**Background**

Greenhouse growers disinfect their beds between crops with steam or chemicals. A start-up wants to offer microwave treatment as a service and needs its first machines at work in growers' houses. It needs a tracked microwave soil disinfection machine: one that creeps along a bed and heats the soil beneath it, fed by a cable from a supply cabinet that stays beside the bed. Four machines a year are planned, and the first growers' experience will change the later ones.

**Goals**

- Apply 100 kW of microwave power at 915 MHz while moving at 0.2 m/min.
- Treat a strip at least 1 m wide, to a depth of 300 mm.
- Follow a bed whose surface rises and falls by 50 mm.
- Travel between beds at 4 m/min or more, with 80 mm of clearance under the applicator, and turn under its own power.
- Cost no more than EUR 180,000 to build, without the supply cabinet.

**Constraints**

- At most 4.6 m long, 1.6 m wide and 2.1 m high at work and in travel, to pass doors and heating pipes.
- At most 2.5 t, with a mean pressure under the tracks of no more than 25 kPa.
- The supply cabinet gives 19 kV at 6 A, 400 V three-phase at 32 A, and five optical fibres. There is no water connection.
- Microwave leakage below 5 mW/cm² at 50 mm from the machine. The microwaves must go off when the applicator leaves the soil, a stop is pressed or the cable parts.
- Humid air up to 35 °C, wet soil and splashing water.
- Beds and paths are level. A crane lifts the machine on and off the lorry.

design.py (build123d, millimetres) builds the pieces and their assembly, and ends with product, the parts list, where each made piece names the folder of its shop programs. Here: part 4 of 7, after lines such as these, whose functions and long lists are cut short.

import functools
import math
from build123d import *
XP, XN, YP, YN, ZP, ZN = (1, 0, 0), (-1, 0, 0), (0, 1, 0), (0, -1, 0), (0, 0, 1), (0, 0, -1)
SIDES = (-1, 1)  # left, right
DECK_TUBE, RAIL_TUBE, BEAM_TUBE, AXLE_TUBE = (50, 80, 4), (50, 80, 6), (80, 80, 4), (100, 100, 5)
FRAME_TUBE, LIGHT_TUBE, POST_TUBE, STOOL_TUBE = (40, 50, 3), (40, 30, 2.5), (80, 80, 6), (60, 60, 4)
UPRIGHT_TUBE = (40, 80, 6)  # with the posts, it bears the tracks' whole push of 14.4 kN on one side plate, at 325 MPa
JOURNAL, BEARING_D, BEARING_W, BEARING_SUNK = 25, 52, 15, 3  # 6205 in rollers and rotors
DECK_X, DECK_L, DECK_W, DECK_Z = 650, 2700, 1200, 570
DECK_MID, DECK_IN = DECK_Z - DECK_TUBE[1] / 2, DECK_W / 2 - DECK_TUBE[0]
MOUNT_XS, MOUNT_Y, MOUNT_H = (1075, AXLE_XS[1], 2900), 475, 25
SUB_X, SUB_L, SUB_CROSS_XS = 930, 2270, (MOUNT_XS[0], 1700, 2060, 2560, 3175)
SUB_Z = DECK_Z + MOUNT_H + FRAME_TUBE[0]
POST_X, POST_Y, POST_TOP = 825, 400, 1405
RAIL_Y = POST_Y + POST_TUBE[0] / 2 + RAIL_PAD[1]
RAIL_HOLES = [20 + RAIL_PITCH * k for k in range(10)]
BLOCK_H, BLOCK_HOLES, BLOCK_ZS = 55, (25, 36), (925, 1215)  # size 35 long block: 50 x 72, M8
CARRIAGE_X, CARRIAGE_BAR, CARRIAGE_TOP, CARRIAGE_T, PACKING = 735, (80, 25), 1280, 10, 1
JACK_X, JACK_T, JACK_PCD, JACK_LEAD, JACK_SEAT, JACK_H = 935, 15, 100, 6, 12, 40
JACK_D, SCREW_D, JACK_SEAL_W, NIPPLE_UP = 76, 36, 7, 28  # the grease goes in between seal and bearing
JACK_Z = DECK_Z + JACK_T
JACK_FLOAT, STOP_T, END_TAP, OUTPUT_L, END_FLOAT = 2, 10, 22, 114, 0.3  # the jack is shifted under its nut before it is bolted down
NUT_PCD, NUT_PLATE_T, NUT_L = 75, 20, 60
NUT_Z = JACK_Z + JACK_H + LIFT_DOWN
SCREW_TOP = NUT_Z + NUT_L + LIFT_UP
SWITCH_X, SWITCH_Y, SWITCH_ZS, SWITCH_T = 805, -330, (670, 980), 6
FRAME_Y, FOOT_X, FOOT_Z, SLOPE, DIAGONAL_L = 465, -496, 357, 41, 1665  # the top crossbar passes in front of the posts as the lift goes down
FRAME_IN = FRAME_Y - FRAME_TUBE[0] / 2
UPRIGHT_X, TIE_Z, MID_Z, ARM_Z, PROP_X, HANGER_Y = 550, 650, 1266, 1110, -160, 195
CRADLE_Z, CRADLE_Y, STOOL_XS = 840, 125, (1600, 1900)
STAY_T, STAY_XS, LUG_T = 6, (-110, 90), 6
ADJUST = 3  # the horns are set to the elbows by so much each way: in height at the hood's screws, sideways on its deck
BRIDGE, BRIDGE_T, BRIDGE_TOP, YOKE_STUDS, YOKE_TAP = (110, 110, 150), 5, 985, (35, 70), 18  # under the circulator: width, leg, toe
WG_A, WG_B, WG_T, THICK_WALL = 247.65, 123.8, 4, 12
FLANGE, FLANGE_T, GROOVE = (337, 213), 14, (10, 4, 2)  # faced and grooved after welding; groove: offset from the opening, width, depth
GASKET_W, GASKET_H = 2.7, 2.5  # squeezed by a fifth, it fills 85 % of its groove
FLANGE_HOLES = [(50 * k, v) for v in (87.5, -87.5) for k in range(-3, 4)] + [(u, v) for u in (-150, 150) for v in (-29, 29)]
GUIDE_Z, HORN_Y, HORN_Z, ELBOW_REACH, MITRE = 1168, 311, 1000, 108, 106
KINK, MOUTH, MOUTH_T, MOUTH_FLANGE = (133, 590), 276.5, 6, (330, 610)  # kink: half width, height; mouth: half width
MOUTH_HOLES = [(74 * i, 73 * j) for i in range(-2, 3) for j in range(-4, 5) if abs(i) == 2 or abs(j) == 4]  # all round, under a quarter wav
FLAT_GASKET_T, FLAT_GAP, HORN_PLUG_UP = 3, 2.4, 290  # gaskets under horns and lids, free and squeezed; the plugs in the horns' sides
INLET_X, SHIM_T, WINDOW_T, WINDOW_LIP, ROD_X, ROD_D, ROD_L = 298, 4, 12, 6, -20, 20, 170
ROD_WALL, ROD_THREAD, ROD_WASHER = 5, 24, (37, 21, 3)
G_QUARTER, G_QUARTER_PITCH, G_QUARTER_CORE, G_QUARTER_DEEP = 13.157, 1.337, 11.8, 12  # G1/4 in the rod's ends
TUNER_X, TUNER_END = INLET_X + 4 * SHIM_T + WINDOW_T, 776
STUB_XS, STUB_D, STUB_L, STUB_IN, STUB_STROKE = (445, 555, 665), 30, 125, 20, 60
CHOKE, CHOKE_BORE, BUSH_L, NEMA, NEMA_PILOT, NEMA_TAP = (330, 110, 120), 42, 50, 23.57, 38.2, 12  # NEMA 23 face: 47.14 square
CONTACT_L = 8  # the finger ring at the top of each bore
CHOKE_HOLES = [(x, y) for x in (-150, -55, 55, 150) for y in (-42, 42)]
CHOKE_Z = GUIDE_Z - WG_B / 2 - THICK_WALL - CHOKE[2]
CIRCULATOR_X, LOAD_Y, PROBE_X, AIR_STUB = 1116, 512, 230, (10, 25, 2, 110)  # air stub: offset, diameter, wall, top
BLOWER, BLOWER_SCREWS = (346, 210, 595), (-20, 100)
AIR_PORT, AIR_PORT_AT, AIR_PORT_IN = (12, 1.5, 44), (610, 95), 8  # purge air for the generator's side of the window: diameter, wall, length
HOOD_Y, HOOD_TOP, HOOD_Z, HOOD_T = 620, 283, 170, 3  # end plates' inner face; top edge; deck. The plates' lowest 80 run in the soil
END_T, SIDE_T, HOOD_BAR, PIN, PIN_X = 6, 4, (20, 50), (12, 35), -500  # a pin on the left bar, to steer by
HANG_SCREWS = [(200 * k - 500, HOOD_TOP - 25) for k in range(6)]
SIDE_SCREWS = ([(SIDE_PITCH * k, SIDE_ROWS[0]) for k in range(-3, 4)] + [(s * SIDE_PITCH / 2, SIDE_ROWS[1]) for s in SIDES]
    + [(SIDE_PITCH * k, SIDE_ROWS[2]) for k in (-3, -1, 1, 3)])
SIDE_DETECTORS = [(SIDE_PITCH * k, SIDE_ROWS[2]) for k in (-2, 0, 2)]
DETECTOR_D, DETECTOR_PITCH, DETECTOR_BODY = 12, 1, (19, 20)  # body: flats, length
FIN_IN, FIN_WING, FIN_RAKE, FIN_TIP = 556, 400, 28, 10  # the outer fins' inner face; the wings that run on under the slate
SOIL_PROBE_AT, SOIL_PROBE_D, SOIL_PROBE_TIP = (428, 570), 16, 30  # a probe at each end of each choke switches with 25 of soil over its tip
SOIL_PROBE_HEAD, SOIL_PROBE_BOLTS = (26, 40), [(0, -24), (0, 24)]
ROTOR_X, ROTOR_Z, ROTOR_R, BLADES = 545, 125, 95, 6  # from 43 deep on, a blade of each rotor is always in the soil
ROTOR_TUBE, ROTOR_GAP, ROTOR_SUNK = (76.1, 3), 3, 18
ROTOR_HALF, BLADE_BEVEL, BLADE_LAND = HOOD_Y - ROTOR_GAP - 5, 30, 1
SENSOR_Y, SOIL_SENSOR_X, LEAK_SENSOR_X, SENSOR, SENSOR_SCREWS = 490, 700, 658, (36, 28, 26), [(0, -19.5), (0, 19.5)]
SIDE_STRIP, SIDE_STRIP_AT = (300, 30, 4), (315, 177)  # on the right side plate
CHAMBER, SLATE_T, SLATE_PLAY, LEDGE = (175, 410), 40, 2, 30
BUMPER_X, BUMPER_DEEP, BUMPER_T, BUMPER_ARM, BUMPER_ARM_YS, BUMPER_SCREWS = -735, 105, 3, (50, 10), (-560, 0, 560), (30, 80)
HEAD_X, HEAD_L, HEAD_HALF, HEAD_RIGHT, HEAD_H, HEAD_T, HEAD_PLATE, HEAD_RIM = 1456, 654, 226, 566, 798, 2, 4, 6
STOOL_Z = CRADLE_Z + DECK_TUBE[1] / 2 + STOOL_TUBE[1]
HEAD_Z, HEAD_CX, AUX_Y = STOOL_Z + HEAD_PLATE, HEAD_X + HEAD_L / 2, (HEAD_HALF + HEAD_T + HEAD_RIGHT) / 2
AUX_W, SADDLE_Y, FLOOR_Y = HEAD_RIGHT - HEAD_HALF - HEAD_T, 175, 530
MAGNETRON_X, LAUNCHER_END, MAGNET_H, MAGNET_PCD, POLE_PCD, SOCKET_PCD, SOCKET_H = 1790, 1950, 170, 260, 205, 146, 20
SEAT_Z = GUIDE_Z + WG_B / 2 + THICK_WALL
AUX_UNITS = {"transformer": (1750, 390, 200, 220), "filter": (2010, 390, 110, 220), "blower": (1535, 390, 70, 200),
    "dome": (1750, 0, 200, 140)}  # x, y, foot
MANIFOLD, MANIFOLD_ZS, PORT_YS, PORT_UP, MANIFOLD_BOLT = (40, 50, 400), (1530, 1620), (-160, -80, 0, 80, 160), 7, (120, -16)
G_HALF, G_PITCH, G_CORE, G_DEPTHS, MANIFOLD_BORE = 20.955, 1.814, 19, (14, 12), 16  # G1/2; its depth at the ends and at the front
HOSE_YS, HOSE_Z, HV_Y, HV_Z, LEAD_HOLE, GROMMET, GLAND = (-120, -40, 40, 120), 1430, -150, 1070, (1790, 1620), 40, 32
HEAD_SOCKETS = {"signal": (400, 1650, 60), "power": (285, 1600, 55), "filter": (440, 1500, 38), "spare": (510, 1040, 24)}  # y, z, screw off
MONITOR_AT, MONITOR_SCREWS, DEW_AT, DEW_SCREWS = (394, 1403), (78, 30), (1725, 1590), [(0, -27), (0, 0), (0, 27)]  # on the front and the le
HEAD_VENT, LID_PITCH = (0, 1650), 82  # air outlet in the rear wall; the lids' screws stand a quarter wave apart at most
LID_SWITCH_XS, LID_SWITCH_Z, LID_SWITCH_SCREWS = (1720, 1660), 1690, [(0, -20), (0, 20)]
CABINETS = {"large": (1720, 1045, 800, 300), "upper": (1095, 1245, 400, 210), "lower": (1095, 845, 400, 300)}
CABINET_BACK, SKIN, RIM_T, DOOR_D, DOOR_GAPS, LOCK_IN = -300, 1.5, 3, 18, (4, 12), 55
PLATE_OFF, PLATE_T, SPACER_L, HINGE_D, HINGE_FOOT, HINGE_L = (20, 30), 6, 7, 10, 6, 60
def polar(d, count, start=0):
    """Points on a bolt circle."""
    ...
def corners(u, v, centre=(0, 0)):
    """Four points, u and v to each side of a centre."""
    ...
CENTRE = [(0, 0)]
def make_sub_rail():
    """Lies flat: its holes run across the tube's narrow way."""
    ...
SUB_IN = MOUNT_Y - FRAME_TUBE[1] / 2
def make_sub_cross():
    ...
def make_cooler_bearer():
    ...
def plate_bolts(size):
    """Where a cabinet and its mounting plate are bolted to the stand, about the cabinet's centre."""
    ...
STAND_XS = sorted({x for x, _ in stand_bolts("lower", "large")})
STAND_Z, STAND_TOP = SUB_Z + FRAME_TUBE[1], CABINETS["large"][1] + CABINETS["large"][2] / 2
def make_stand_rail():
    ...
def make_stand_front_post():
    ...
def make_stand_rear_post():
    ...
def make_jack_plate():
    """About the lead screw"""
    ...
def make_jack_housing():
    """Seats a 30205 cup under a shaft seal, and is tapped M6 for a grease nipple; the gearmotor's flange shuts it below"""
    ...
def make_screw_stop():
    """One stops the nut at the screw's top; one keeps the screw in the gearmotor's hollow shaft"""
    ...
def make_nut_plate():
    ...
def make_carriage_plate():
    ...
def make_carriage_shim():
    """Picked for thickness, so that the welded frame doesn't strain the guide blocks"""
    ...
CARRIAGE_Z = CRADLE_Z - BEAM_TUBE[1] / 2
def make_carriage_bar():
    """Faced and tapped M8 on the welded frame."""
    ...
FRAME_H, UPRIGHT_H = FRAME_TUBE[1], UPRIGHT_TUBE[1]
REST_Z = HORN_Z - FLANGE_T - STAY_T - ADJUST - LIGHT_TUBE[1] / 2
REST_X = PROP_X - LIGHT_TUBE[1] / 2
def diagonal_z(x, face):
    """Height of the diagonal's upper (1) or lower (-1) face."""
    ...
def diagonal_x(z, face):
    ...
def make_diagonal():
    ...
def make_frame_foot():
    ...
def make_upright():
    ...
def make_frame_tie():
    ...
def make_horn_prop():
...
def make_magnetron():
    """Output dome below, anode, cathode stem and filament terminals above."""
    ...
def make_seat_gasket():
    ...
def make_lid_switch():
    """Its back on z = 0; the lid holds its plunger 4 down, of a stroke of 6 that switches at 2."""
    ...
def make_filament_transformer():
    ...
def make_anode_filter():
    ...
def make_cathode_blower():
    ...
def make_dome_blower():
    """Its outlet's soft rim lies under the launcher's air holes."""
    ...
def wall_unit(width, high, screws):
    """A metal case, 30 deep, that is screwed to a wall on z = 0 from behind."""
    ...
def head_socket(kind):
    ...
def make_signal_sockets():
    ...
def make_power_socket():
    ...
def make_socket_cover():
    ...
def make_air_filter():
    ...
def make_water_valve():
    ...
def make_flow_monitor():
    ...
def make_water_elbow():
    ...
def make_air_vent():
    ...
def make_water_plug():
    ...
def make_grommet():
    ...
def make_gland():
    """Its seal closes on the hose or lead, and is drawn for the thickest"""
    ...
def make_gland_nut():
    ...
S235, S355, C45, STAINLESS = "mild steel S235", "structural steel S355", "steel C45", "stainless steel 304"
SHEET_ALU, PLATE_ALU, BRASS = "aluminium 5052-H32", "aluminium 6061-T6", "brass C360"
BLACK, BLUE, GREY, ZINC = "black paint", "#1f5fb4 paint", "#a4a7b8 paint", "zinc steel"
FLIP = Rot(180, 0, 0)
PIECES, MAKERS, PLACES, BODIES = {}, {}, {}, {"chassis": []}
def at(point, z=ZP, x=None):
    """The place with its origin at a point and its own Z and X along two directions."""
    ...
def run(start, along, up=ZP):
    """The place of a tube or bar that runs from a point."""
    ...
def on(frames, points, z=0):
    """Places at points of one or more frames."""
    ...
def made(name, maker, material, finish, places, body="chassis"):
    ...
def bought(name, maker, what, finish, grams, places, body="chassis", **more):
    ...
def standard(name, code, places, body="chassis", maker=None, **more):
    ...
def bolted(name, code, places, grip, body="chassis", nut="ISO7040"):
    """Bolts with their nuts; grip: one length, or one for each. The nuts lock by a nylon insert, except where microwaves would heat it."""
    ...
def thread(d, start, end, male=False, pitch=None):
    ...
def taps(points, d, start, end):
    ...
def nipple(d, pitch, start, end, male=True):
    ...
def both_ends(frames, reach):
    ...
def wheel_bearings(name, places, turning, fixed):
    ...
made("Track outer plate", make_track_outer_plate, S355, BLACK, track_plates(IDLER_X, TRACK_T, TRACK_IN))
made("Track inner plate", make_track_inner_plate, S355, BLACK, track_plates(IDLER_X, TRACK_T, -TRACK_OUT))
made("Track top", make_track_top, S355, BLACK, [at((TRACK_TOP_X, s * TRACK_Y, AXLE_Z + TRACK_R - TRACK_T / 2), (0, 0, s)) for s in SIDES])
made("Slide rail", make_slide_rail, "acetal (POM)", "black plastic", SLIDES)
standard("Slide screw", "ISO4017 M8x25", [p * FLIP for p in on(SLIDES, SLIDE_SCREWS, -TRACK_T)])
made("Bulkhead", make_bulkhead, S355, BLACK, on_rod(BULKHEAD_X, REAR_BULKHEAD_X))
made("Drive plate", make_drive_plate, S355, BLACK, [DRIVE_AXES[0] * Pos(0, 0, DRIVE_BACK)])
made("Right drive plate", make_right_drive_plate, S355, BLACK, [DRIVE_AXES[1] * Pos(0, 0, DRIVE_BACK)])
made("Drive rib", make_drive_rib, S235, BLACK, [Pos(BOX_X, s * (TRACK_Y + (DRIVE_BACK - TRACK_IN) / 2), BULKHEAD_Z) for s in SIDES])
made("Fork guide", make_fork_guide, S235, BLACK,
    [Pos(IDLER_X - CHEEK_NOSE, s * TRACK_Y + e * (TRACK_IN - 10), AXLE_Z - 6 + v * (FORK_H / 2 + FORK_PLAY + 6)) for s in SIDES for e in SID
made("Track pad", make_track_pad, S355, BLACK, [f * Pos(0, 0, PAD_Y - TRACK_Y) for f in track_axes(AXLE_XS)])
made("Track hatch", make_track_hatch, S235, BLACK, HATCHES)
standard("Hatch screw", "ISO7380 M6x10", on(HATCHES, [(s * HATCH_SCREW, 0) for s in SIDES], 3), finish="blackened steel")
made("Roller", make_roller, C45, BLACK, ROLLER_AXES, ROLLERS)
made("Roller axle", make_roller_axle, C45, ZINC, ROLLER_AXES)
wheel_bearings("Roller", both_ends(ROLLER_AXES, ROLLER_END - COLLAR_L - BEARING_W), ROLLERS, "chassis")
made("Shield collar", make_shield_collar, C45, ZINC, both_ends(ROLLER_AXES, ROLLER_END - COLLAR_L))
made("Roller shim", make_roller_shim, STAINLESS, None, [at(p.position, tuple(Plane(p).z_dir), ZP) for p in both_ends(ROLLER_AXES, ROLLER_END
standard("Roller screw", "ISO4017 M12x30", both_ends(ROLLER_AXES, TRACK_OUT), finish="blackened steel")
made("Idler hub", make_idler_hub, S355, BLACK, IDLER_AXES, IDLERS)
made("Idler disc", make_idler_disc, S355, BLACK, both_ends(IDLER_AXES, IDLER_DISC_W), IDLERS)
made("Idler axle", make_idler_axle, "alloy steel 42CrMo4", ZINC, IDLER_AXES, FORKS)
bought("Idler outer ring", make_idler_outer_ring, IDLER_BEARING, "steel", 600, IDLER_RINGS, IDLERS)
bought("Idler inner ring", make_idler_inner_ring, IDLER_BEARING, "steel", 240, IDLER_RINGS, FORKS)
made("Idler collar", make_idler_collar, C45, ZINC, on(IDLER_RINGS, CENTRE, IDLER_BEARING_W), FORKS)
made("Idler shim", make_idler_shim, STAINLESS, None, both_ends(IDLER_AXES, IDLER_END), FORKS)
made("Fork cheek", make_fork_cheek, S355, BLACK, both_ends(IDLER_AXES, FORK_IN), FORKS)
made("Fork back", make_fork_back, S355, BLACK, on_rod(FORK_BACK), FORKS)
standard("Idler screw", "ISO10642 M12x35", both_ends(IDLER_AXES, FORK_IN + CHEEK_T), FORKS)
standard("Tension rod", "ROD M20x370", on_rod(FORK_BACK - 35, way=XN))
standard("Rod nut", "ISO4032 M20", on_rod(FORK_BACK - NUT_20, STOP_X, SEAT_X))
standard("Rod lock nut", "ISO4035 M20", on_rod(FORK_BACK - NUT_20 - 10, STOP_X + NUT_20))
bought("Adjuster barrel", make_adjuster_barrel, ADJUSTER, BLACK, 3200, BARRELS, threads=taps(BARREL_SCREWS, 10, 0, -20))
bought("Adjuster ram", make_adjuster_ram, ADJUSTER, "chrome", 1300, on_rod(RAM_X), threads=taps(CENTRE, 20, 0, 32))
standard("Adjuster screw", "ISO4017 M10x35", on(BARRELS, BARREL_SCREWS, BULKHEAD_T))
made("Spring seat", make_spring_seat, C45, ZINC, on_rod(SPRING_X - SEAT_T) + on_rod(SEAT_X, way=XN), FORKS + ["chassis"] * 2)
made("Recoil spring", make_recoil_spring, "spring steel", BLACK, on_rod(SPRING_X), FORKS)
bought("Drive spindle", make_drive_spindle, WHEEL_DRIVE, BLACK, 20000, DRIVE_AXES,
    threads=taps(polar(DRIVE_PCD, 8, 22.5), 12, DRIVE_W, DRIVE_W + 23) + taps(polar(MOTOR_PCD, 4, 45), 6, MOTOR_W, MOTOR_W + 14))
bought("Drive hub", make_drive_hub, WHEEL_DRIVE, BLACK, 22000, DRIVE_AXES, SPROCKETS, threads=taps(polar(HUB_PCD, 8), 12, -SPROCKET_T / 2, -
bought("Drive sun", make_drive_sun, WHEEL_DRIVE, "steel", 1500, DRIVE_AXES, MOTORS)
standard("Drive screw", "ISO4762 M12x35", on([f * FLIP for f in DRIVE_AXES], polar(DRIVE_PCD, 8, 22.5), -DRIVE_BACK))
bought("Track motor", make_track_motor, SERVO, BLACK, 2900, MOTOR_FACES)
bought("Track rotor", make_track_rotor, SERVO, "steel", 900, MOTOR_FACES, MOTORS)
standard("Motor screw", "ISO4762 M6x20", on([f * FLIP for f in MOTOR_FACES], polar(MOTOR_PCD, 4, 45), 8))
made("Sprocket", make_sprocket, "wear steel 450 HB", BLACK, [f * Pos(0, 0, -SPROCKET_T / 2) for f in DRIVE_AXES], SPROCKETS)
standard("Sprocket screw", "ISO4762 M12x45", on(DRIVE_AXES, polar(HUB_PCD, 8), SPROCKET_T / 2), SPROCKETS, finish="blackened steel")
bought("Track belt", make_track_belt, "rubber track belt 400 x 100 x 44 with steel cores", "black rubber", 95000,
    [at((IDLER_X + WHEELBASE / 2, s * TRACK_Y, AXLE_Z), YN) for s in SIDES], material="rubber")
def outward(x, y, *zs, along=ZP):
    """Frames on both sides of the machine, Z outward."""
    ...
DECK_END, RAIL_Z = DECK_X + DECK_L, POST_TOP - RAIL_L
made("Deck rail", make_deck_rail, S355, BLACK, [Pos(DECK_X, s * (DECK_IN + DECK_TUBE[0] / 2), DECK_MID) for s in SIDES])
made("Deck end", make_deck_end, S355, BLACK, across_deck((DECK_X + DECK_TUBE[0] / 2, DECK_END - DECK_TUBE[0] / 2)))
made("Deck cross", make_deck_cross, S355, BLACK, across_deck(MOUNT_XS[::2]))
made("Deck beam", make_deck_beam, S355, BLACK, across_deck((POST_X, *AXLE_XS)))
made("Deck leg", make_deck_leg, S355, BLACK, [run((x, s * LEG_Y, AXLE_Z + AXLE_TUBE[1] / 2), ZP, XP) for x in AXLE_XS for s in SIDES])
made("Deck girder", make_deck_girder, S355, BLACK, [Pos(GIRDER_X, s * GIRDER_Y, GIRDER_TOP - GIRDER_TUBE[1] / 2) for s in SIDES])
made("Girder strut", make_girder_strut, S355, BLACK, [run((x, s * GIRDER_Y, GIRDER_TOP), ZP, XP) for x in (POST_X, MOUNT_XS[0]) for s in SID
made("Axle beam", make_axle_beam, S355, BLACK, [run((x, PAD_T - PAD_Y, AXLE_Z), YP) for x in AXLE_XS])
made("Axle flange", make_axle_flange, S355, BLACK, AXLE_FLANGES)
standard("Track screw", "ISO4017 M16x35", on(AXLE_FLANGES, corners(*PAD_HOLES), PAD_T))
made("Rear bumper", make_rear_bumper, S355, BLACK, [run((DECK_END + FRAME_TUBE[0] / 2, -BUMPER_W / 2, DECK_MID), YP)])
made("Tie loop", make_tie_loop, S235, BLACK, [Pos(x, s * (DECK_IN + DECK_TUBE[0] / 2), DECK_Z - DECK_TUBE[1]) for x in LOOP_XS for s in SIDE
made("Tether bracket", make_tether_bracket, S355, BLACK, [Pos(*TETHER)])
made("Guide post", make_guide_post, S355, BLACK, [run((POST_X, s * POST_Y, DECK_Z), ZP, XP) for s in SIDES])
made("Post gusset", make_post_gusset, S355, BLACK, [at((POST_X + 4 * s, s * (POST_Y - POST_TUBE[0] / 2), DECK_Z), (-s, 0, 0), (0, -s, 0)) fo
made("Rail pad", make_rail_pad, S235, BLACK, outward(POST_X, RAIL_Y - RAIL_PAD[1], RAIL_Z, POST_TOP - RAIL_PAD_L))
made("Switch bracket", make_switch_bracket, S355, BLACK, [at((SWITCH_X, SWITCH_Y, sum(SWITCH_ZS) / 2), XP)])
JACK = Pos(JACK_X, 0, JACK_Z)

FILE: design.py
made("Jack plate", make_jack_plate, S355, BLACK, [JACK * Pos(0, 0, -JACK_T)])
made("Jack housing", make_jack_housing, C45, ZINC, [JACK])
THRUST, SCREW_SET, GEARMOTOR = "taper roller bearing 30205", "lead screw Tr36x6 with machined ends and flanged bronze nut with wipers", "worm gearbox motor 400 V 550 W, 30:1, with 24 V brake and encoder"
bought("Thrust cup", make_thrust_cup, THRUST, "steel", 55, [JACK * Pos(0, 0, JACK_SEAT)])
bought("Thrust cone", make_thrust_cone, THRUST, "steel", 100, [JACK * Pos(0, 0, JACK_SEAT)], "lift screw")
bought("Jack seal", make_jack_seal, "radial shaft seal 36 x 52 x 7 with dust lip", "black rubber", 15, [JACK * Pos(0, 0, JACK_H - 1 - JACK_SEAL_W)],
    material="rubber NBR")
bought("Grease nipple", make_grease_nipple, "grease nipple DIN 71412 M6", ZINC, 3, [JACK * at((-JACK_D / 2, 0, NIPPLE_UP), XN)], threads=nipple(6, 1, 0, -6))
bought("Lead screw", make_lead_screw, SCREW_SET, "steel", 2900, [JACK], "lift screw",
    threads=taps(CENTRE, 12, SCREW_TOP - JACK_Z, SCREW_TOP - JACK_Z - END_TAP) + taps(CENTRE, 12, SCREW_END, SCREW_END + END_TAP))
bought("Lead nut", make_lead_nut, SCREW_SET, "phosphor bronze", 1400, [Pos(JACK_X, 0, NUT_Z)], "lift", threads=taps(polar(NUT_PCD, 6), 8, 15, 0))
bought("Jack key", make_jack_key, "parallel key DIN 6885 8 x 7 x 50", "steel", 22, [JACK * Pos(JOURNAL / 2 - 4, 0, KEY[3])], "lift screw")
bought("Lift gearmotor", make_lift_gearmotor, GEARMOTOR, BLACK, 12500, [JACK * Pos(0, 0, -JACK_T)], threads=taps(polar(JACK_PCD, 4, 45), 8, 0, -15))
bought("Lift output", make_lift_output, GEARMOTOR, "steel", 700, [JACK * Pos(0, 0, -JACK_T)], "lift screw")
standard("Jack screw", "ISO4762 M8x40", on(JACK, polar(JACK_PCD, 4, 45), 12))
made("Screw stop", make_screw_stop, S355, ZINC, [Pos(JACK_X, 0, SCREW_TOP), JACK * Pos(0, 0, SCREW_END) * FLIP], "lift screw")
standard("Stop screw", "ISO4017 M12x25", on(PLACES["Screw stop"], CENTRE, STOP_T), "lift screw")
GUIDE, RAILS = "linear guide size 35, rail 760 with two long blocks", outward(POST_X, RAIL_Y, RAIL_Z)
bought("Guide rail", make_guide_rail, GUIDE, "blackened steel", 4800, RAILS)
bought("Guide block", make_guide_block, GUIDE, "blackened steel", 1900, outward(POST_X, RAIL_Y, *BLOCK_ZS), "lift",
    threads=taps(corners(*BLOCK_HOLES[::-1]), 8, BLOCK_H, BLOCK_H - 12))
standard("Rail screw", "ISO4762 M8x30", on(RAILS, [(x, 0) for x in RAIL_HOLES], 17))
bought("Lift switch", make_lift_switch, "inductive proximity switch M12 x 1, 24 V, 4 mm range", "nickel", 30,
    [at((SWITCH_X, SWITCH_Y, z), XP) for z in SWITCH_ZS], threads=nipple(12, 1, 22, -27))
bought("Switch nut", make_switch_nut, "thin lock nut M12 x 1", "nickel", 4, [place * Pos(0, 0, SWITCH_T) for place in PLACES["Lift switch"]],
    threads=nipple(12, 1, 0, 4, False))

# Front frame and cradle
DIAGONAL_WAY, DIAGONAL_UP = ((u, 0, v) for u, v in polar(2, 4, SLOPE)[:2])
DIAGONAL_END = Vector(FOOT_X, -FRAME_IN, FOOT_Z) + Vector(DIAGONAL_WAY) * (DIAGONAL_L - FRAME_TUBE[0] / 2)


def frame_pair(x, z, along, up=ZP, y=FRAME_Y):
    return [run((x, s * y, z), along, up) for s in SIDES]


made("Diagonal", make_diagonal, S355, BLACK, frame_pair(FOOT_X, FOOT_Z, DIAGONAL_WAY, DIAGONAL_UP), "lift")
made("Frame foot", make_frame_foot, S355, BLACK, frame_pair(FOOT_X, HOOD_TOP, ZP, XN), "lift")
made("Upright", make_upright, S355, BLACK, frame_pair(UPRIGHT_X, HOOD_TOP, ZP, XP), "lift")
made("Frame tie", make_frame_tie, S355, BLACK, frame_pair(diagonal_x(TIE_Z, -1), TIE_Z, XP), "lift")
made("Horn prop", make_horn_prop, S355, BLACK, frame_pair(PROP_X, diagonal_z(PROP_X, 1), ZP, XP), "lift")
made("Horn rest", make_horn_rest, S355, BLACK, frame_pair(REST_X, REST_Z, XP), "lift")
made("Crossbar", make_crossbar, S355, BLACK, [run(DIAGONAL_END, YP, DIAGONAL_UP), run((UPRIGHT_X, -FRAME_IN, MID_Z), YP, XP)], "lift")
made("Blower bar", make_blower_bar, S355, BLACK, [run((UPRIGHT_X, -FRAME_IN, TIE_Z), YP, XP)], "lift")
made("Guide hanger", make_guide_hanger, S355, BLACK, frame_pair(LUG_X + LUG_T, MID_Z, XP, y=HANGER_Y), "lift")
made("Guide lug", make_guide_lug, S355, BLACK,
    [at((LUG_X + LUG_T * (s < 0), s * FLANGE_HOLES[6][0], GUIDE_Z + FLANGE_HOLES[6][1]), (s, 0, 0), (0, s, 0)) for s in SIDES], "lift")
made("Hood cross", make_hood_cross, S355, BLACK, [run((FOOT_X, -HOOD_IN, HOOD_TOP - FRAME_TUBE[0] / 2), YP, XP)], "lift")
made("Hood beam", make_hood_beam, S355, BLACK, [run((UPRIGHT_X, -HOOD_IN, HOOD_TOP - UPRIGHT_TUBE[0] / 2), YP, XP)], "lift")
made("Hood bar", make_hood_bar, S235, BLACK, outward(HOOD_BAR_X, HOOD_IN, HANG_SCREWS[0][1], along=XP), "lift")
made("Steering pin", make_steering_pin, STAINLESS, None, [Pos(PIN_X, -HOOD_IN - HOOD_BAR[0] / 2, HOOD_TOP)], "lift")
BUMPER_Z = HOOD_TOP - FRAME_TUBE[0]
made("Bumper arm", make_bumper_arm, S355, BLACK, [Pos(BUMPER_X + 10, y, BUMPER_Z - BUMPER_ARM[1]) for y in BUMPER_ARM_YS], "lift")
SENSOR_ARMS = [run((e * ARM_END, s * SENSOR_Y, BUMPER_Z - BUMPER_ARM[1]), (-e, 0, 0)) for e in SIDES for s in SIDES]
made("Sensor arm", make_sensor_arm, S355, BLACK, SENSOR_ARMS, "lift")
SOIL_SENSORS, LEAK_SENSORS = ([arm * Pos(ARM_END - x, 0) * FLIP for arm in SENSOR_ARMS] for x in (SOIL_SENSOR_X, LEAK_SENSOR_X))
bought("Soil sensor", make_hood_sensor, "ultrasonic safety distance sensor 24 V, 50 to 400, two channels, IP67", "black plastic", 70, SOIL_SENSORS, "lift")
bought("Leakage detector", make_hood_sensor, "self-testing microwave leakage detector 915 MHz, 24 V, trips at 5 mW/cm2, IP67", "black plastic", 70,
    LEAK_SENSORS, "lift")
standard("Sensor screw", "ISO4762 M5x12", on(SOIL_SENSORS + LEAK_SENSORS, SENSOR_SCREWS, 4), "lift")
made("Upper arm", make_upper_arm, S355, BLACK, frame_pair(ARM_X, ARM_Z, XP), "lift")
made("Lower arm", make_lower_arm, S355, BLACK, frame_pair(ARM_X, CRADLE_Z, XP), "lift")
made("Carriage bar", make_carriage_bar, S235, BLACK, outward(CARRIAGE_X, BAR_Y, CARRIAGE_Z), "lift")
made("Cradle beam", make_cradle_beam, S355, BLACK, [run((CARRIAGE_X, -BAR_Y, CRADLE_Z), YP)], "lift")
made("Cradle rail", make_cradle_rail, S355, BLACK, frame_pair(CRADLE_X, CRADLE_Z, XP, y=CRADLE_Y), "lift")
made("Head stool", make_head_stool, S355, BLACK, [run((x, -HEAD_HALF, STOOL_Z - STOOL_TUBE[1] / 2), YP) for x in STOOL_XS], "lift")
made("Circulator bridge", make_circulator_bridge, S235, BLACK, [Pos(CIRCULATOR_X, 0, CRADLE_Z + DECK_TUBE[1] / 2)], "lift")
NUT_PLATE = Pos(JACK_X, 0, CARRIAGE_Z - NUT_PLATE_T)
made("Nut plate", make_nut_plate, S355, BLACK, [NUT_PLATE], "lift")
standard("Lead nut screw", "ISO4762 M8x30", on(NUT_PLATE, polar(NUT_PCD, 6), NUT_PLATE_T), "lift")
CARRIAGES = outward((POST_X + CARRIAGE_X) / 2, RAIL_Y + BLOCK_H, *BLOCK_ZS, along=XP)
made("Carriage shim", make_carriage_shim, STAINLESS, None, outward(CARRIAGE_X, BAR_Y + CARRIAGE_BAR[1], *BLOCK_ZS, along=XP), "lift")
made("Carriage plate", make_carriage_plate, S355, BLACK, CARRIAGES, "lift")
standard("Carriage screw", "ISO4762 M8x20",
    on(CARRIAGES, [p for s in SIDES for p in corners(*BLOCK_HOLES, (s * (POST_X - CARRIAGE_X) / 2, 0))], CARRIAGE_T), "lift")
STAYS = [at((0, s * (STAY_IN + FRAME_Y + LIGHT_TUBE[0] / 2) / 2, HORN_TOP - STAY_T * (s > 0)), (0, 0, s)) for s in SIDES]
made("Horn stay", make_horn_stay, S355, BLACK, STAYS, "lift")
made("Stay packer", make_stay_packer, STAINLESS, None, [Pos(sum(STAY_XS) / 2, s * FRAME_Y, REST_Z + LIGHT_TUBE[1] / 2) for s in SIDES], "lift")
bolted("Stay", "ISO4017 M8x55", [Pos(x, s * FRAME_Y, HORN_TOP) for s in SIDES for x in STAY_XS], STAY_T + ADJUST + LIGHT_TUBE[1], "lift")
made("Front bumper", make_front_bumper, SHEET_ALU, None, [Pos(BUMPER_X, 0, BUMPER_Z)], "lift")
standard("Bumper screw", "ISO7380 M8x12", [Pos(BUMPER_X + x, y, BUMPER_Z + BUMPER_T) for x in BUMPER_SCREWS for y in BUMPER_ARM_YS], "lift")
bought("Safety edge", make_safety_edge, "self-adhesive rubber safety edge 1260, 8k2 loop", "black rubber", 450,
    [at((BUMPER_X, 0, BUMPER_Z - 15), ZP, XN), Pos(DECK_END + FRAME_TUBE[0], 0, DECK_MID)], ["lift", "chassis"], material="rubber")
bought("Air blower", make_air_blower, "radial air blower 400 V 370 W with inlet filter and riser pipe", "grey paint", 16000, [Pos(*BLOWER)], "lift",
    threads=[thread(8, (BLOWER_FOOT, y - BLOWER[1], TIE_Z - BLOWER[2]), (BLOWER_FOOT - 18, y - BLOWER[1], TIE_Z - BLOWER[2])) for y in BLOWER_SCREWS])
BLOWER_SEATS = [at((UPRIGHT_X + FRAME_H / 2, y, TIE_Z), XP) for y in BLOWER_SCREWS]
standard("Blower screw", "ISO4017 M8x65", BLOWER_SEATS, "lift")

# Hood
ROTORS, ROTOR_AXES = ["front rotor", "rear rotor"], [at((s * ROTOR_X, 0, ROTOR_Z), YP) for s in SIDES]
HOOD_OUT, DULL = HOOD_Y + END_T + SIDE_T, "#85878c paint"


def hood_screws(points):
    return [at((x, s * HOOD_OUT, z), (0, s, 0)) for s in SIDES for x, z in points]


made("Hood deck", make_hood_deck, STAINLESS, None, [Pos(0, 0, HOOD_Z - HOOD_T)], "lift")
made("Chamber wall", make_chamber_wall, STAINLESS, None,
    [at((s * x, 0, HOOD_Z - HOOD_T), ZP, (s * e, 0, 0)) for s in SIDES for x, e in zip(CHAMBER, (1, -1))], "lift")
made("Hood fin", make_hood_fin, STAINLESS, None, [at((0, y, 0), YN) for y in (-FIN_IN, END_T / 2, FIN_IN + END_T)], "lift")
made("Rotor shroud", make_rotor_shroud, STAINLESS, None, [at((s * ROTOR_X, 0, ROTOR_Z), (0, -s, 0), (s, 0, 0)) for s in SIDES], "lift")
bought("Shroud brush", make_shroud_brush, "stainless wire contact brush 1239 x 120 on a curved back", STAINLESS, 1800, PLACES["Rotor shroud"], "lift",
    threads=[thread(5, *(BRUSH_SEAT.from_local_coords((u, v, z)) for z in (-HOOD_T, -9))) for u, v in BRUSH_SCREWS])
standard("Brush screw", "ISO7380 M5x8", on([shroud * BRUSH_SEAT.location for shroud in PLACES["Rotor shroud"]], BRUSH_SCREWS), "lift")
made("Hood end", make_hood_end, STAINLESS, None, [at((0, y, 0), YN) for y in (-HOOD_Y, HOOD_Y + END_T)], "lift")
made("Side plate", make_side_plate, S355, DULL, [at((0, y, 0), YN) for y in (-HOOD_Y - END_T, HOOD_OUT)], "lift")
made("Side strip", make_side_strip, S235, DULL, [at((SIDE_STRIP_AT[0], HOOD_OUT, SIDE_STRIP_AT[1]), YP)], "lift")
standard("Hood screw", "ISO7380 M8x25", hood_screws(HANG_SCREWS), "lift")
standard("Side screw", "ISO7380 M6x10", hood_screws(SIDE_SCREWS), "lift")
bought("Side detector", make_side_detector, "self-testing microwave leakage detector 915 MHz, M12 x 1 flush, 24 V, trips at 0.5 mW/cm2, IP67", STAINLESS, 50,
    [at((x, s * HOOD_Y, z), (0, s, 0)) for s in SIDES for x, z in SIDE_DETECTORS], "lift", threads=nipple(DETECTOR_D, DETECTOR_PITCH, 0, END_T + SIDE_T))
SOIL_PROBES = on(Pos(), corners(*SOIL_PROBE_AT), HOOD_Z)
bought("Soil probe", make_soil_probe, "capacitive soil contact probe 16 x 140, 24 V, two channels, stainless, screened and filtered for 915 MHz, IP68",
    STAINLESS, 320, SOIL_PROBES, "lift")
bolted("Soil probe", "ISO4017 M5x16", on(SOIL_PROBES, SOIL_PROBE_BOLTS, 4), 4 + HOOD_T, "lift", "ISO4032")
bought("Slate absorber", make_slate, "sawn slate slab 223 x 1250 x 40", "dark grey stone", 30000,
    [Pos(s * sum(CHAMBER) / 2, 0, SLATE_Z) for s in SIDES], "lift")
made("Rotor tube", make_rotor_tube, STAINLESS, None, [f * Pos(0, 0, -ROTOR_HALF) for f in ROTOR_AXES], ROTORS)
made("Rotor disc", make_rotor_disc, STAINLESS, None, [f * Rot(0, 0, 90) * Pos(0, 0, -HOOD_T / 2) for f in ROTOR_AXES], ROTORS)
made("Rotor blade", make_rotor_blade, STAINLESS, None,
    [f * Rot(0, 0, 360 * k / BLADES) * Pos(HOOD_T / 2, ROTOR_TUBE[0] / 2, -ROTOR_HALF) * Rot(0, -90, 0) for f in ROTOR_AXES for k in range(BLADES)], ROTORS)
made("Rotor hub", make_rotor_hub, STAINLESS, None, both_ends(ROTOR_AXES, HOOD_Y - ROTOR_GAP), ROTORS)
wheel_bearings("Rotor", both_ends(ROTOR_AXES, HOOD_Y - ROTOR_GAP - ROTOR_SUNK - BEARING_W), ROTORS, "lift")
made("Rotor stub", make_rotor_stub, STAINLESS, None, both_ends(ROTOR_AXES, HOOD_Y - PACKING), "lift")
made("Rotor shim", make_rotor_shim, STAINLESS, None, PLACES["Rotor stub"], "lift")
standard("Rotor screw", "ISO4017 M12x30", both_ends(ROTOR_AXES, HOOD_OUT), "lift")

# Waveguide. Each joint's frame lies on the mating face of the flange under the bolt heads, Z toward the heads, except HEAD_JOINT, which lies on the launcher's tapped flange, Z away from the bolt heads.
HORNS = [at((0, s * HORN_Y, HORN_FOOT), XP) for s in SIDES]
ELBOWS = [at((0, s * HORN_Y, GUIDE_Z), (s, 0, 0), (0, s, 0)) for s in SIDES] + [at((CIRCULATOR_X, LOAD_Y, GUIDE_Z), XP)]
DOWN_JOINTS = [at((0, s * HORN_Y, HORN_Z), ZN) for s in SIDES] + [at((CIRCULATOR_X, LOAD_Y, HORN_Z), ZN)]
SIDE_JOINTS = [at((0, s * (HORN_Y - ELBOW_REACH), GUIDE_Z), (0, -s, 0)) for s in SIDES] + [at((CIRCULATOR_X, LOAD_Y - ELBOW_REACH, GUIDE_Z), YN)]
WINDOW_JOINT, TUNER_JOINT, HEAD_JOINT = at((INLET_X, 0, GUIDE_Z), XN), at((TUNER_END, 0, GUIDE_Z), XP), at((HEAD_X + HEAD_T, 0, GUIDE_Z), XP)
FLANGES = {"horn": DOWN_JOINTS[:2], "elbow foot": [j * FLIP for j in DOWN_JOINTS], "elbow side": [j * FLIP for j in SIDE_JOINTS],
    "tee": [*SIDE_JOINTS[:2], WINDOW_JOINT],
           "tuner": [at((TUNER_X, 0, GUIDE_Z), XP), TUNER_JOINT * FLIP]}
made("Flange", make_flange, PLATE_ALU, None, [f for each in FLANGES.values() for f in each], "lift")
made("Launcher flange", make_launcher_flange, PLATE_ALU, None, [HEAD_JOINT], "lift")
GASKET = "conductive silicone pressure gasket WR975, "
bought("Full gasket", make_full_gasket, GASKET + "full", "grey rubber", 25, [j * Pos(0, 0, -GASKET_H) for j in DOWN_JOINTS[:2] + SIDE_JOINTS[:2]],
    "lift", material="silicone")
bought("Half gasket", make_half_gasket, GASKET + "half", "grey rubber", 13,
    on([WINDOW_JOINT, *FLANGES["tuner"], HEAD_JOINT, FLANGES["elbow foot"][2], FLANGES["elbow side"][2]], CENTRE, GROOVE[2] - GASKET_H), "lift",
    material="silicone")
bolted("Flange", "ISO4017 M10x40", on(DOWN_JOINTS + SIDE_JOINTS + [TUNER_JOINT], FLANGE_HOLES, FLANGE_T), 2 * FLANGE_T, "lift", "ISO4032")
standard("Launcher bolt", "ISO4017 M10x35", on(HEAD_JOINT * FLIP, FLANGE_HOLES, FLANGE_T + HEAD_T), "lift")
ON_LUG = [LUG_T * (abs(u) == 150 and v < -80) for u, v in FLANGE_HOLES]  # the bolts are long enough for two more shims
bolted("Window", "ISO4017 M10x80", [WINDOW_JOINT * Pos(u, v, FLANGE_T + lug) for (u, v), lug in zip(FLANGE_HOLES, ON_LUG)],
    [TUNER_X - INLET_X + 2 * FLANGE_T + lug for lug in ON_LUG], "lift", "ISO4032")
made("Horn face", make_horn_face, SHEET_ALU, None, [h * Pos(0, 0, z) for h in HORNS for z in (-WG_A / 2 - WG_T, WG_A / 2)], "lift")
made("Horn side", make_horn_side, SHEET_ALU, None, [h * Rot(0, a, 0) for h in HORNS for a in (0, 180)], "lift")
standard("Horn plug", "ISO7380 M6x5", [side * HORN_PLUG.location for side in PLACES["Horn side"]], "lift")
EDGEWISE = Rot(0, 90, 0) * Pos(0, 0, -WG_T / 2)
made("Long vane", make_long_vane, SHEET_ALU, None, [h * VANES[0] * EDGEWISE for h in HORNS], "lift")
made("Short vane", make_short_vane, SHEET_ALU, None, [h * v * EDGEWISE for h in HORNS for v in VANES[1:]], "lift")
MOUTHS, FLAT_GASKET = [Pos(0, s * HORN_Y, HOOD_Z + FLAT_GAP) for s in SIDES], "conductive silicone RF and water gasket, 3 thick, "
made("Mouth flange", make_mouth_flange, SHEET_ALU, None, MOUTHS, "lift")
bought("Mouth gasket", make_mouth_gasket, FLAT_GASKET + "330 x 610", "grey rubber", 390, on(MOUTHS, CENTRE, -FLAT_GAP), "lift", material="silicone")

bolted("Mouth", "ISO4017 M8x20", on(MOUTHS, MOUTH_HOLES, MOUTH_T), MOUTH_T + FLAT_GAP + HOOD_T, "lift", "ISO4032")
made("Elbow cheek", make_elbow_cheek, SHEET_ALU, None, [e * Pos(0, 0, z) for e in ELBOWS for z in (-WG_A / 2 - WG_T, WG_A / 2)], "lift")
made("Elbow back", make_elbow_back, SHEET_ALU, None, ELBOWS[:2], "lift")
made("Load elbow back", make_load_elbow_back, SHEET_ALU, None, ELBOWS[2:], "lift")
made("Elbow throat", make_elbow_throat, SHEET_ALU, None, ELBOWS, "lift")
made("Air stub", make_air_stub, PLATE_ALU, None, [e * Pos(AIR_STUB[0], MITRE_OUT - AIR_STUB[0], 0) * Rot(-90, 0, 0) for e in ELBOWS[:2]], "lift")
made("Tee plate", make_tee_plate, SHEET_ALU, None, [Pos(0, 0, GUIDE_Z - WG_OUT), Pos(0, 0, GUIDE_Z + WG_IN)], "lift")
made("Tee front", make_tee_front, SHEET_ALU, None, [at((-WG_A / 2, 0, GUIDE_Z), XN)], "lift")
made("Tee corner", make_tee_corner, SHEET_ALU, None, [Pos(0, 0, GUIDE_Z) * turn for turn in (FLIP, Pos())], "lift")
made("Dividing rod", make_dividing_rod, "brass C260", None, [Pos(ROD_X, 0, GUIDE_Z - ROD_L / 2)], "lift")
made("Rod sleeve", make_rod_sleeve, "brass C260", None, [Pos(ROD_X, 0, GUIDE_Z - WG_IN)], "lift")
ROD_SEATS = [at((ROD_X, 0, GUIDE_Z + s * WG_OUT), (0, 0, s)) for s in SIDES]
standard("Rod washer", "ISO7089 M20", ROD_SEATS, "lift", make_rod_washer)
standard("Dividing rod nut", "ISO4035 M20", on(ROD_SEATS, CENTRE, ROD_WASHER[2]), "lift")
bought("Rod elbow", make_rod_elbow, "hose elbow G1/4 with a barbed tail for 8 bore", "nickel", 45, on(ROD_SEATS, CENTRE, ROD_L / 2 - WG_OUT), "lift",
    threads=nipple(G_QUARTER, G_QUARTER_PITCH, 0, -9))
WINDOW_X = INLET_X + 2 * SHIM_T
made("Shim", make_shim, SHEET_ALU, None, [at((x + k * SHIM_T, 0, GUIDE_Z), XP) for x in (INLET_X, WINDOW_X + WINDOW_T) for k in range(2)], "lift")
made("Window frame", make_window_frame, PLATE_ALU, None, [at((WINDOW_X, 0, GUIDE_Z), XP)], "lift")
made("Window", make_window, "PTFE", "white plastic", [at((WINDOW_X, 0, GUIDE_Z), XP)], "lift")
made("Tuner top", make_tuner_top, SHEET_ALU, None, [Pos(TUNER_CX, 0, GUIDE_Z + WG_IN)], "lift")
made("Tuner side", make_tuner_side, SHEET_ALU, None, outward(TUNER_CX, WG_A / 2, GUIDE_Z, along=XP), "lift")
made("Tuner floor", make_tuner_floor, PLATE_ALU, None, [Pos(TUNER_CX, 0, CHOKE_Z + CHOKE[2])], "lift")
AIR_PORT_Z = CHOKE_Z + CHOKE[2] + AIR_PORT_IN - AIR_PORT[2]
made("Air port", make_air_port, PLATE_ALU, None, [Pos(*AIR_PORT_AT, AIR_PORT_Z)], "lift")
CHOKE_AT, STUB_BODIES = Pos(STUB_XS[1], 0, CHOKE_Z), [f"stub {k + 1}" for k in range(len(STUB_XS))]
ACTUATOR = "captive stepper linear actuator NEMA 23, 24 V 1 A, 60 stroke, self-locking, with home switch"
made("Choke block", make_choke_block, PLATE_ALU, None, [CHOKE_AT], "lift")
standard("Choke screw", "ISO4762 M8x130", on(CHOKE_AT * FLIP, CHOKE_HOLES), "lift")
made("Stub bush", make_stub_bush, "PTFE", "white plastic", on(CHOKE_AT, STUBS, CHOKE[2] - BUSH_L), "lift")
bought("Contact ring", make_contact_ring, "silver-plated beryllium copper finger ring 30 x 42 x 8", "nickel", 20, on(CHOKE_AT, STUBS, CHOKE[2] - CONTACT_L), "lift")
made("Tuner stub", make_tuner_stub, BRASS, None, on(CHOKE_AT, STUBS, STUB_Z - CHOKE_Z), STUB_BODIES)
bought("Stub actuator", make_stub_actuator, ACTUATOR, "grey paint", 1100, on(CHOKE_AT, STUBS), "lift")
bought("Stub rod", make_stub_rod, ACTUATOR, "steel", 70, on(CHOKE_AT, STUBS), STUB_BODIES, threads=nipple(6, 1, STUB_Z - CHOKE_Z, STUB_Z - CHOKE_Z + 11))
standard("Actuator screw", "ISO4762 M5x16", on(CHOKE_AT * FLIP, NEMA_HOLES, 6), "lift")
PROBES = [Pos(CIRCULATOR_X + s * PROBE_X, 0, GUIDE_Z + WG_OUT + 10) for s in SIDES]
bought("Circulator", make_circulator, "water-cooled ferrite circulator WR975, 915 MHz 100 kW", "aluminium", 62000, [Pos(CIRCULATOR_X, 0, GUIDE_Z)],
    "lift", threads=taps([(s * PROBE_X + u, v) for s in SIDES for u, v in PROBE_SCREWS], 5, WG_OUT + 10, WG_OUT)
    + taps(corners(*YOKE_STUDS), 12, -YOKE, YOKE_TAP - YOKE))
LEVELLERS = on(Pos(CIRCULATOR_X, 0, BRIDGE_TOP), corners(*YOKE_STUDS))
standard("Levelling stud", "ROD M12x80", on(LEVELLERS, CENTRE, GUIDE_Z - YOKE + YOKE_TAP - 2 - BRIDGE_TOP), "lift")
standard("Levelling nut", "ISO4032 M12", LEVELLERS + [p * FLIP for p in on(LEVELLERS, CENTRE, -BRIDGE_T)], "lift")
bought("Directional coupler", make_probe, "dual directional loop coupler with detectors, 60 dB", "nickel", 250, PROBES[:1], "lift")
bought("Arc detector", make_probe, "optical arc detector, 24 V", "nickel", 250, PROBES[1:], "lift")
standard("Probe screw", "ISO4762 M5x12", on(PROBES, PROBE_SCREWS, 4), "lift")
bought("Water load", make_water_load, "water load WR975, 915 MHz 100 kW", "aluminium", 11000, DOWN_JOINTS[2:], "lift")

# Magnetron head
SEAT, HEAD_FRONT = Pos(MAGNETRON_X, 0, SEAT_Z), Pos(HEAD_X, 0, HEAD_Z)
LID_PLACES = [Pos(HEAD_CX, y, LID_Z) for y, _ in LIDS]
made("Launcher top", make_launcher_top, PLATE_ALU, None, [SEAT * Pos(0, 0, -THICK_WALL)], "lift")
made("Launcher floor", make_launcher_floor, SHEET_ALU, None, [Pos(LAUNCHER_CX, 0, GUIDE_Z - WG_OUT)], "lift")
made("Launcher side", make_launcher_side, SHEET_ALU, None, outward(LAUNCHER_CX, WG_A / 2, GUIDE_Z, along=XP), "lift")
made("Launcher end", make_launcher_end, SHEET_ALU, None, [at((LAUNCHER_END, 0, GUIDE_Z), XP)], "lift")
made("Saddle", make_saddle, SHEET_ALU, None, [Pos(x, 0, HEAD_Z) for x in STOOL_XS], "lift")
bolted("Head", "ISO4017 M10x80", [Pos(x, y, HEAD_Z + WG_T * (y != FLOOR_Y)) for x, y in STOOL_BOLTS],
    [STOOL_TUBE[1] + HEAD_PLATE + WG_T * (y != FLOOR_Y) for _, y in STOOL_BOLTS], "lift")
made("Magnetron socket", make_magnetron_socket, BRASS, None, [SEAT], "lift")
standard("Socket screw", "ISO4762 M6x30", on(SEAT, polar(SOCKET_PCD, 6), SOCKET_H), "lift")
bought("Electromagnet", make_electromagnet, "water-cooled magnetron electromagnet, 5 A", "copper", 62000, [SEAT], "lift",
    threads=taps(polar(POLE_PCD, 4), 8, MAGNET_H, MAGNET_H - 14))
standard("Magnet screw", "ISO4762 M8x180", on(SEAT, polar(MAGNET_PCD, 4, 45), MAGNET_H), "lift")
bought("Seat gasket", make_seat_gasket, "conductive silicone RF gasket 124 x 100 x 2", "grey rubber", 20, [SEAT * Pos(0, 0, SOCKET_H)], "lift",
    material="silicone")
bought("Magnetron", make_magnetron, "water-cooled CW magnetron tube 915 MHz 100 kW, 19 kV 6 A", "copper", 8000, [SEAT], "lift")
made("Pole piece", make_pole_piece, S235, ZINC, [SEAT * Pos(0, 0, MAGNET_H)], "lift")
standard("Pole screw", "ISO4762 M8x25", on(SEAT, polar(POLE_PCD, 4), MAGNET_H + 15), "lift")
made("Head floor", make_head_floor, SHEET_ALU, GREY, [Pos(HEAD_CX, HEAD_CY, STOOL_Z)], "lift")
made("Magnetron case", make_magnetron_case, SHEET_ALU, GREY, [HEAD_FRONT], "lift")
made("Filament case", make_filament_case, SHEET_ALU, GREY, [HEAD_FRONT], "lift")
made("Head partition", make_head_partition, SHEET_ALU, GREY, [at((HEAD_CX, HEAD_HALF + HEAD_T, HEAD_Z + HEAD_H / 2), YN)], "lift")
made("Head rim", make_head_rim, SHEET_ALU, GREY, [Pos(HEAD_CX, HEAD_CY, HEAD_Z + HEAD_H)], "lift")
made("Magnetron lid", make_magnetron_lid, SHEET_ALU, GREY, LID_PLACES[:1], "lift")
made("Filament lid", make_filament_lid, SHEET_ALU, GREY, LID_PLACES[1:], "lift")
for name, lid, (_, width) in zip(("Magnetron lid gasket", "Filament lid gasket"), LID_PLACES, LIDS):
    bought(name, functools.partial(lid_gasket, width), FLAT_GASKET + f"{HEAD_L} x {width}", "grey rubber", 300, on(lid, CENTRE, -FLAT_GAP), "lift",
        material="silicone")
standard("Lid screw", "ISO7380 M5x12", [p for lid, (_, width) in zip(LID_PLACES, LIDS) for p in on(lid, lid_screws(width), HEAD_T)], "lift")
bought("Filament transformer", make_filament_transformer, "1400 VA filament transformer, 230 V / 12 V, with high-voltage insulation",
    "dark grey paint", 24000, [Pos(*AUX_UNITS["transformer"][:2], HEAD_Z)], "lift")
bought("Anode filter", make_anode_filter, "high-voltage feed-through filter 25 kV 8 A", "nickel", 4000, [Pos(*AUX_UNITS["filter"][:2], HEAD_Z)], "lift")
bought("Cathode blower", make_cathode_blower, "radial blower 230 V 80 W, with air flow switch", "aluminium", 2500, [Pos(*AUX_UNITS["blower"][:2], HEAD_Z)], "lift")
bought("Dome blower", make_dome_blower, "radial blower 230 V 120 W, 60 m3/h at 700 Pa, with air flow switch", "aluminium", 2800,
    [Pos(*AUX_UNITS["dome"][:2], HEAD_Z)], "lift")
bolted("Unit", "ISO4017 M6x16", [Pos(x, y, HEAD_Z + 5) for x, y in AUX_BOLTS], 5 + HEAD_PLATE, "lift")
for name, maker, what, kind, more in (("Signal sockets", make_signal_sockets, "filtered signal socket strip, 3 x 8 poles", "signal", []),
    ("Power socket", make_power_socket, "filtered power socket, 10 poles 16 A", "power", []),
    ("Socket cover", make_socket_cover, "screened blanking cover 84 x 70", "spare", []),
    ("Air filter", make_air_filter, "honeycomb air vent 56", "filter", [at((HEAD_X + HEAD_L, *HEAD_VENT), XP)])):
    bought(name, maker, what, "dark grey paint", 250, [at((HEAD_X, *HEAD_SOCKETS[kind][:2]), XN), *more], "lift", threads=taps(head_socket(kind), 4, 0, 7))
standard("Head socket screw", "ISO4762 M4x8", [at((HEAD_X + HEAD_T, y, z), XP) for kind in HEAD_SOCKETS for y, z in socket_screws(kind)], "lift")
standard("Outlet screw", "ISO4762 M4x8", [at((HEAD_X + HEAD_L - HEAD_T, y, z), XN) for y, z in OUTLET_SCREWS], "lift")
MONITOR, DEW_SENSOR = at((HEAD_X + HEAD_T, *MONITOR_AT), XP), at((DEW_AT[0], HEAD_T - HEAD_HALF, DEW_AT[1]), YP)
for name, sizes, screws, what, grams, place in (
    ("Filament monitor", (180, 84), corners(*MONITOR_SCREWS), "filament current monitor 230 V 10 A in a metal case", 700, MONITOR),
    ("Dew point sensor", (40, 80), DEW_SCREWS, "dew point sensor 24 V, 4-20 mA, in a screened case", 150, DEW_SENSOR)):
    bought(name, functools.partial(wall_unit, *sizes, screws), what, "aluminium", grams, [place], "lift", threads=taps(screws, 5, 0, 8))
standard("Wall screw", "ISO7380 M5x8", [p * FLIP for p in on(MONITOR, corners(*MONITOR_SCREWS), -HEAD_T) + on(DEW_SENSOR, DEW_SCREWS, -HEAD_T)], "lift")
LID_SWITCHES = [at((x, HEAD_HALF + HEAD_T * (s > 0), LID_SWITCH_Z), (0, s, 0), (-s, 0, 0)) for x, s in zip(LID_SWITCH_XS, SIDES)]
bought("Lid switch", make_lid_switch, "plunger safety switch 24 V, two contacts, metal case", "#b3201c paint", 150, LID_SWITCHES, "lift",
    threads=taps(LID_SWITCH_SCREWS, 4, 0, 10))
standard("Lid switch screw", "ISO4762 M4x8", [p * FLIP for p in on(LID_SWITCHES, LID_SWITCH_SCREWS, -HEAD_T)], "lift")
G_THREAD, BORE_X = nipple(G_HALF, G_PITCH, 0, -10), HEAD_X - MANIFOLD[0] / 2


def manifold_end(z, s, tail):
    return at((BORE_X, s * MANIFOLD[2] / 2, z + PORT_UP), (0, s, 0), tail)


made("Manifold", make_manifold, BRASS, "nickel", [Pos(HEAD_X, 0, z) for z in MANIFOLD_ZS], "lift")
standard("Manifold bolt", "ISO4762 M6x50", [at((HEAD_X - MANIFOLD[0], y, z), XN) for y, z in MANIFOLD_BOLTS], "lift")
standard("Manifold nut", "CLINCH M6", [at((HEAD_X + HEAD_T, y, z), XP) for y, z in MANIFOLD_BOLTS], "lift", functools.partial(clinch_nut, 6))
SUPPLY_PORTS, RETURN_PORTS = ([at((HEAD_X - MANIFOLD[0], y, z + PORT_UP), XN, ZP) for y in PORT_YS] for z in MANIFOLD_ZS)
bought("Water valve", make_water_valve, "lockable regulating valve G1/2 with hose tail", "nickel", 220, SUPPLY_PORTS, "lift", threads=G_THREAD)
bought("Flow monitor", make_flow_monitor, "flow and temperature monitor G1/2 with hose tail, 2 to 30 l/min, 24 V", "nickel", 260, RETURN_PORTS, "lift",
    threads=G_THREAD)
bought("Water elbow", make_water_elbow, "hose elbow G1/2", "nickel", 120, [manifold_end(z, -1, XN) for z in MANIFOLD_ZS], "lift", threads=G_THREAD)
bought("Water plug", make_water_plug, "blanking plug G1/2", "nickel", 60, [manifold_end(MANIFOLD_ZS[0], 1, XN)], "lift", threads=G_THREAD)
bought("Air vent", make_air_vent, "automatic air vent G1/2, angled", "nickel", 300, [manifold_end(MANIFOLD_ZS[1], 1, ZP)], "lift", threads=G_THREAD)
GROMMET_NAME = "rubber cable grommet 40 / 30"
bought("Head grommet", make_grommet, GROMMET_NAME, "black rubber", 6, [at((x, HEAD_HALF + HEAD_T, z), YN) for x, z in PARTITION_HOLES], "lift",
    material="rubber")
GLANDS = [at((HEAD_X, y, HOSE_Z), XN) for y in HOSE_YS] + [at((HEAD_X + HEAD_L, HV_Y, HV_Z), XP)]
bought("Head gland", make_gland, "screened cable gland M32 x 1.5, 15 to 21, IP68, with strain relief", "nickel", 85, GLANDS, "lift",
    threads=nipple(GLAND, 1.5, 0, -10))
bought("Gland nut", make_gland_nut, "earthing lock nut M32 x 1.5", "nickel", 14, [p * FLIP for p in on(GLANDS, CENTRE, -HEAD_T)], "lift",
    threads=nipple(GLAND, 1.5, 0, 5, False))

# Subframe, stand and cabinets
SUB_MID, STAND_Y = SUB_Z - FRAME_TUBE[0] / 2, CABINET_BACK + FRAME_TUBE[0] / 2
MOUNTS = [Pos(x, s * MOUNT_Y, DECK_Z) for x in MOUNT_XS for s in SIDES]
bought("Rubber mount", make_rubber_mount, "bonded rubber mount 100 x 25, M10 both sides", "black rubber", 600, MOUNTS,
    threads=taps(CENTRE, 10, 0, 11) + taps(CENTRE, 10, MOUNT_H, MOUNT_H - 11))
standard("Mount lower screw", "ISO4017 M10x90", [m * Pos(0, 0, -DECK_TUBE[1]) * FLIP for m in MOUNTS])
standard("Mount upper screw", "ISO4017 M10x50", [m * Pos(0, 0, SUB_Z - DECK_Z) for m in MOUNTS])
made("Sub rail", make_sub_rail, S355, BLACK, frame_pair(SUB_X, SUB_MID, XP, YP, MOUNT_Y))
made("Sub cross", make_sub_cross, S355, BLACK, [run((x, -SUB_IN, SUB_MID), YP, XP) for x in SUB_CROSS_XS])
made("Cooler bearer", make_cooler_bearer, S355, BLACK, [run((x, -SUB_IN, SUB_MID), YP, XP) for x, _ in COOLER_BOLTS[::2]])
made("Stand rail", make_stand_rail, S355, BLACK, [Pos(STAND_XS[0] - FRAME_H / 2, STAND_Y, z - FRAME_H / 2) for z in (STAND_Z, STAND_TOP)])
made("Stand front post", make_stand_front_post, S355, BLACK, [run((x, STAND_Y, STAND_Z), ZP, XP) for x in STAND_XS[:2]])
made("Stand rear post", make_stand_rear_post, S355, BLACK, [run((x, STAND_Y, STAND_Z), ZP, XP) for x in STAND_XS[2:]])
BACKS = {kind: at((x, CABINET_BACK, z), YN) for kind, (x, z, _, _) in CABINETS.items()}
FRONTS = {kind: BACKS[kind] * Pos(0, 0, CABINETS[kind][3]) for kind in CABINETS}
PLATES = {kind: BACKS[kind] * Pos(0, 0, SKIN + SPACER_L + PLATE_T) for kind in CABINETS}


def in_cabinets(frames, points, z=0):
    """Places in all three cabinets; points gives them for a cabinet's name."""
    return [p for kind in CABINETS for p in on(frames[kind], points(kind), z)]


def cabinet_bolts(kind):
    return plate_bolts(CABINETS[kind][2])
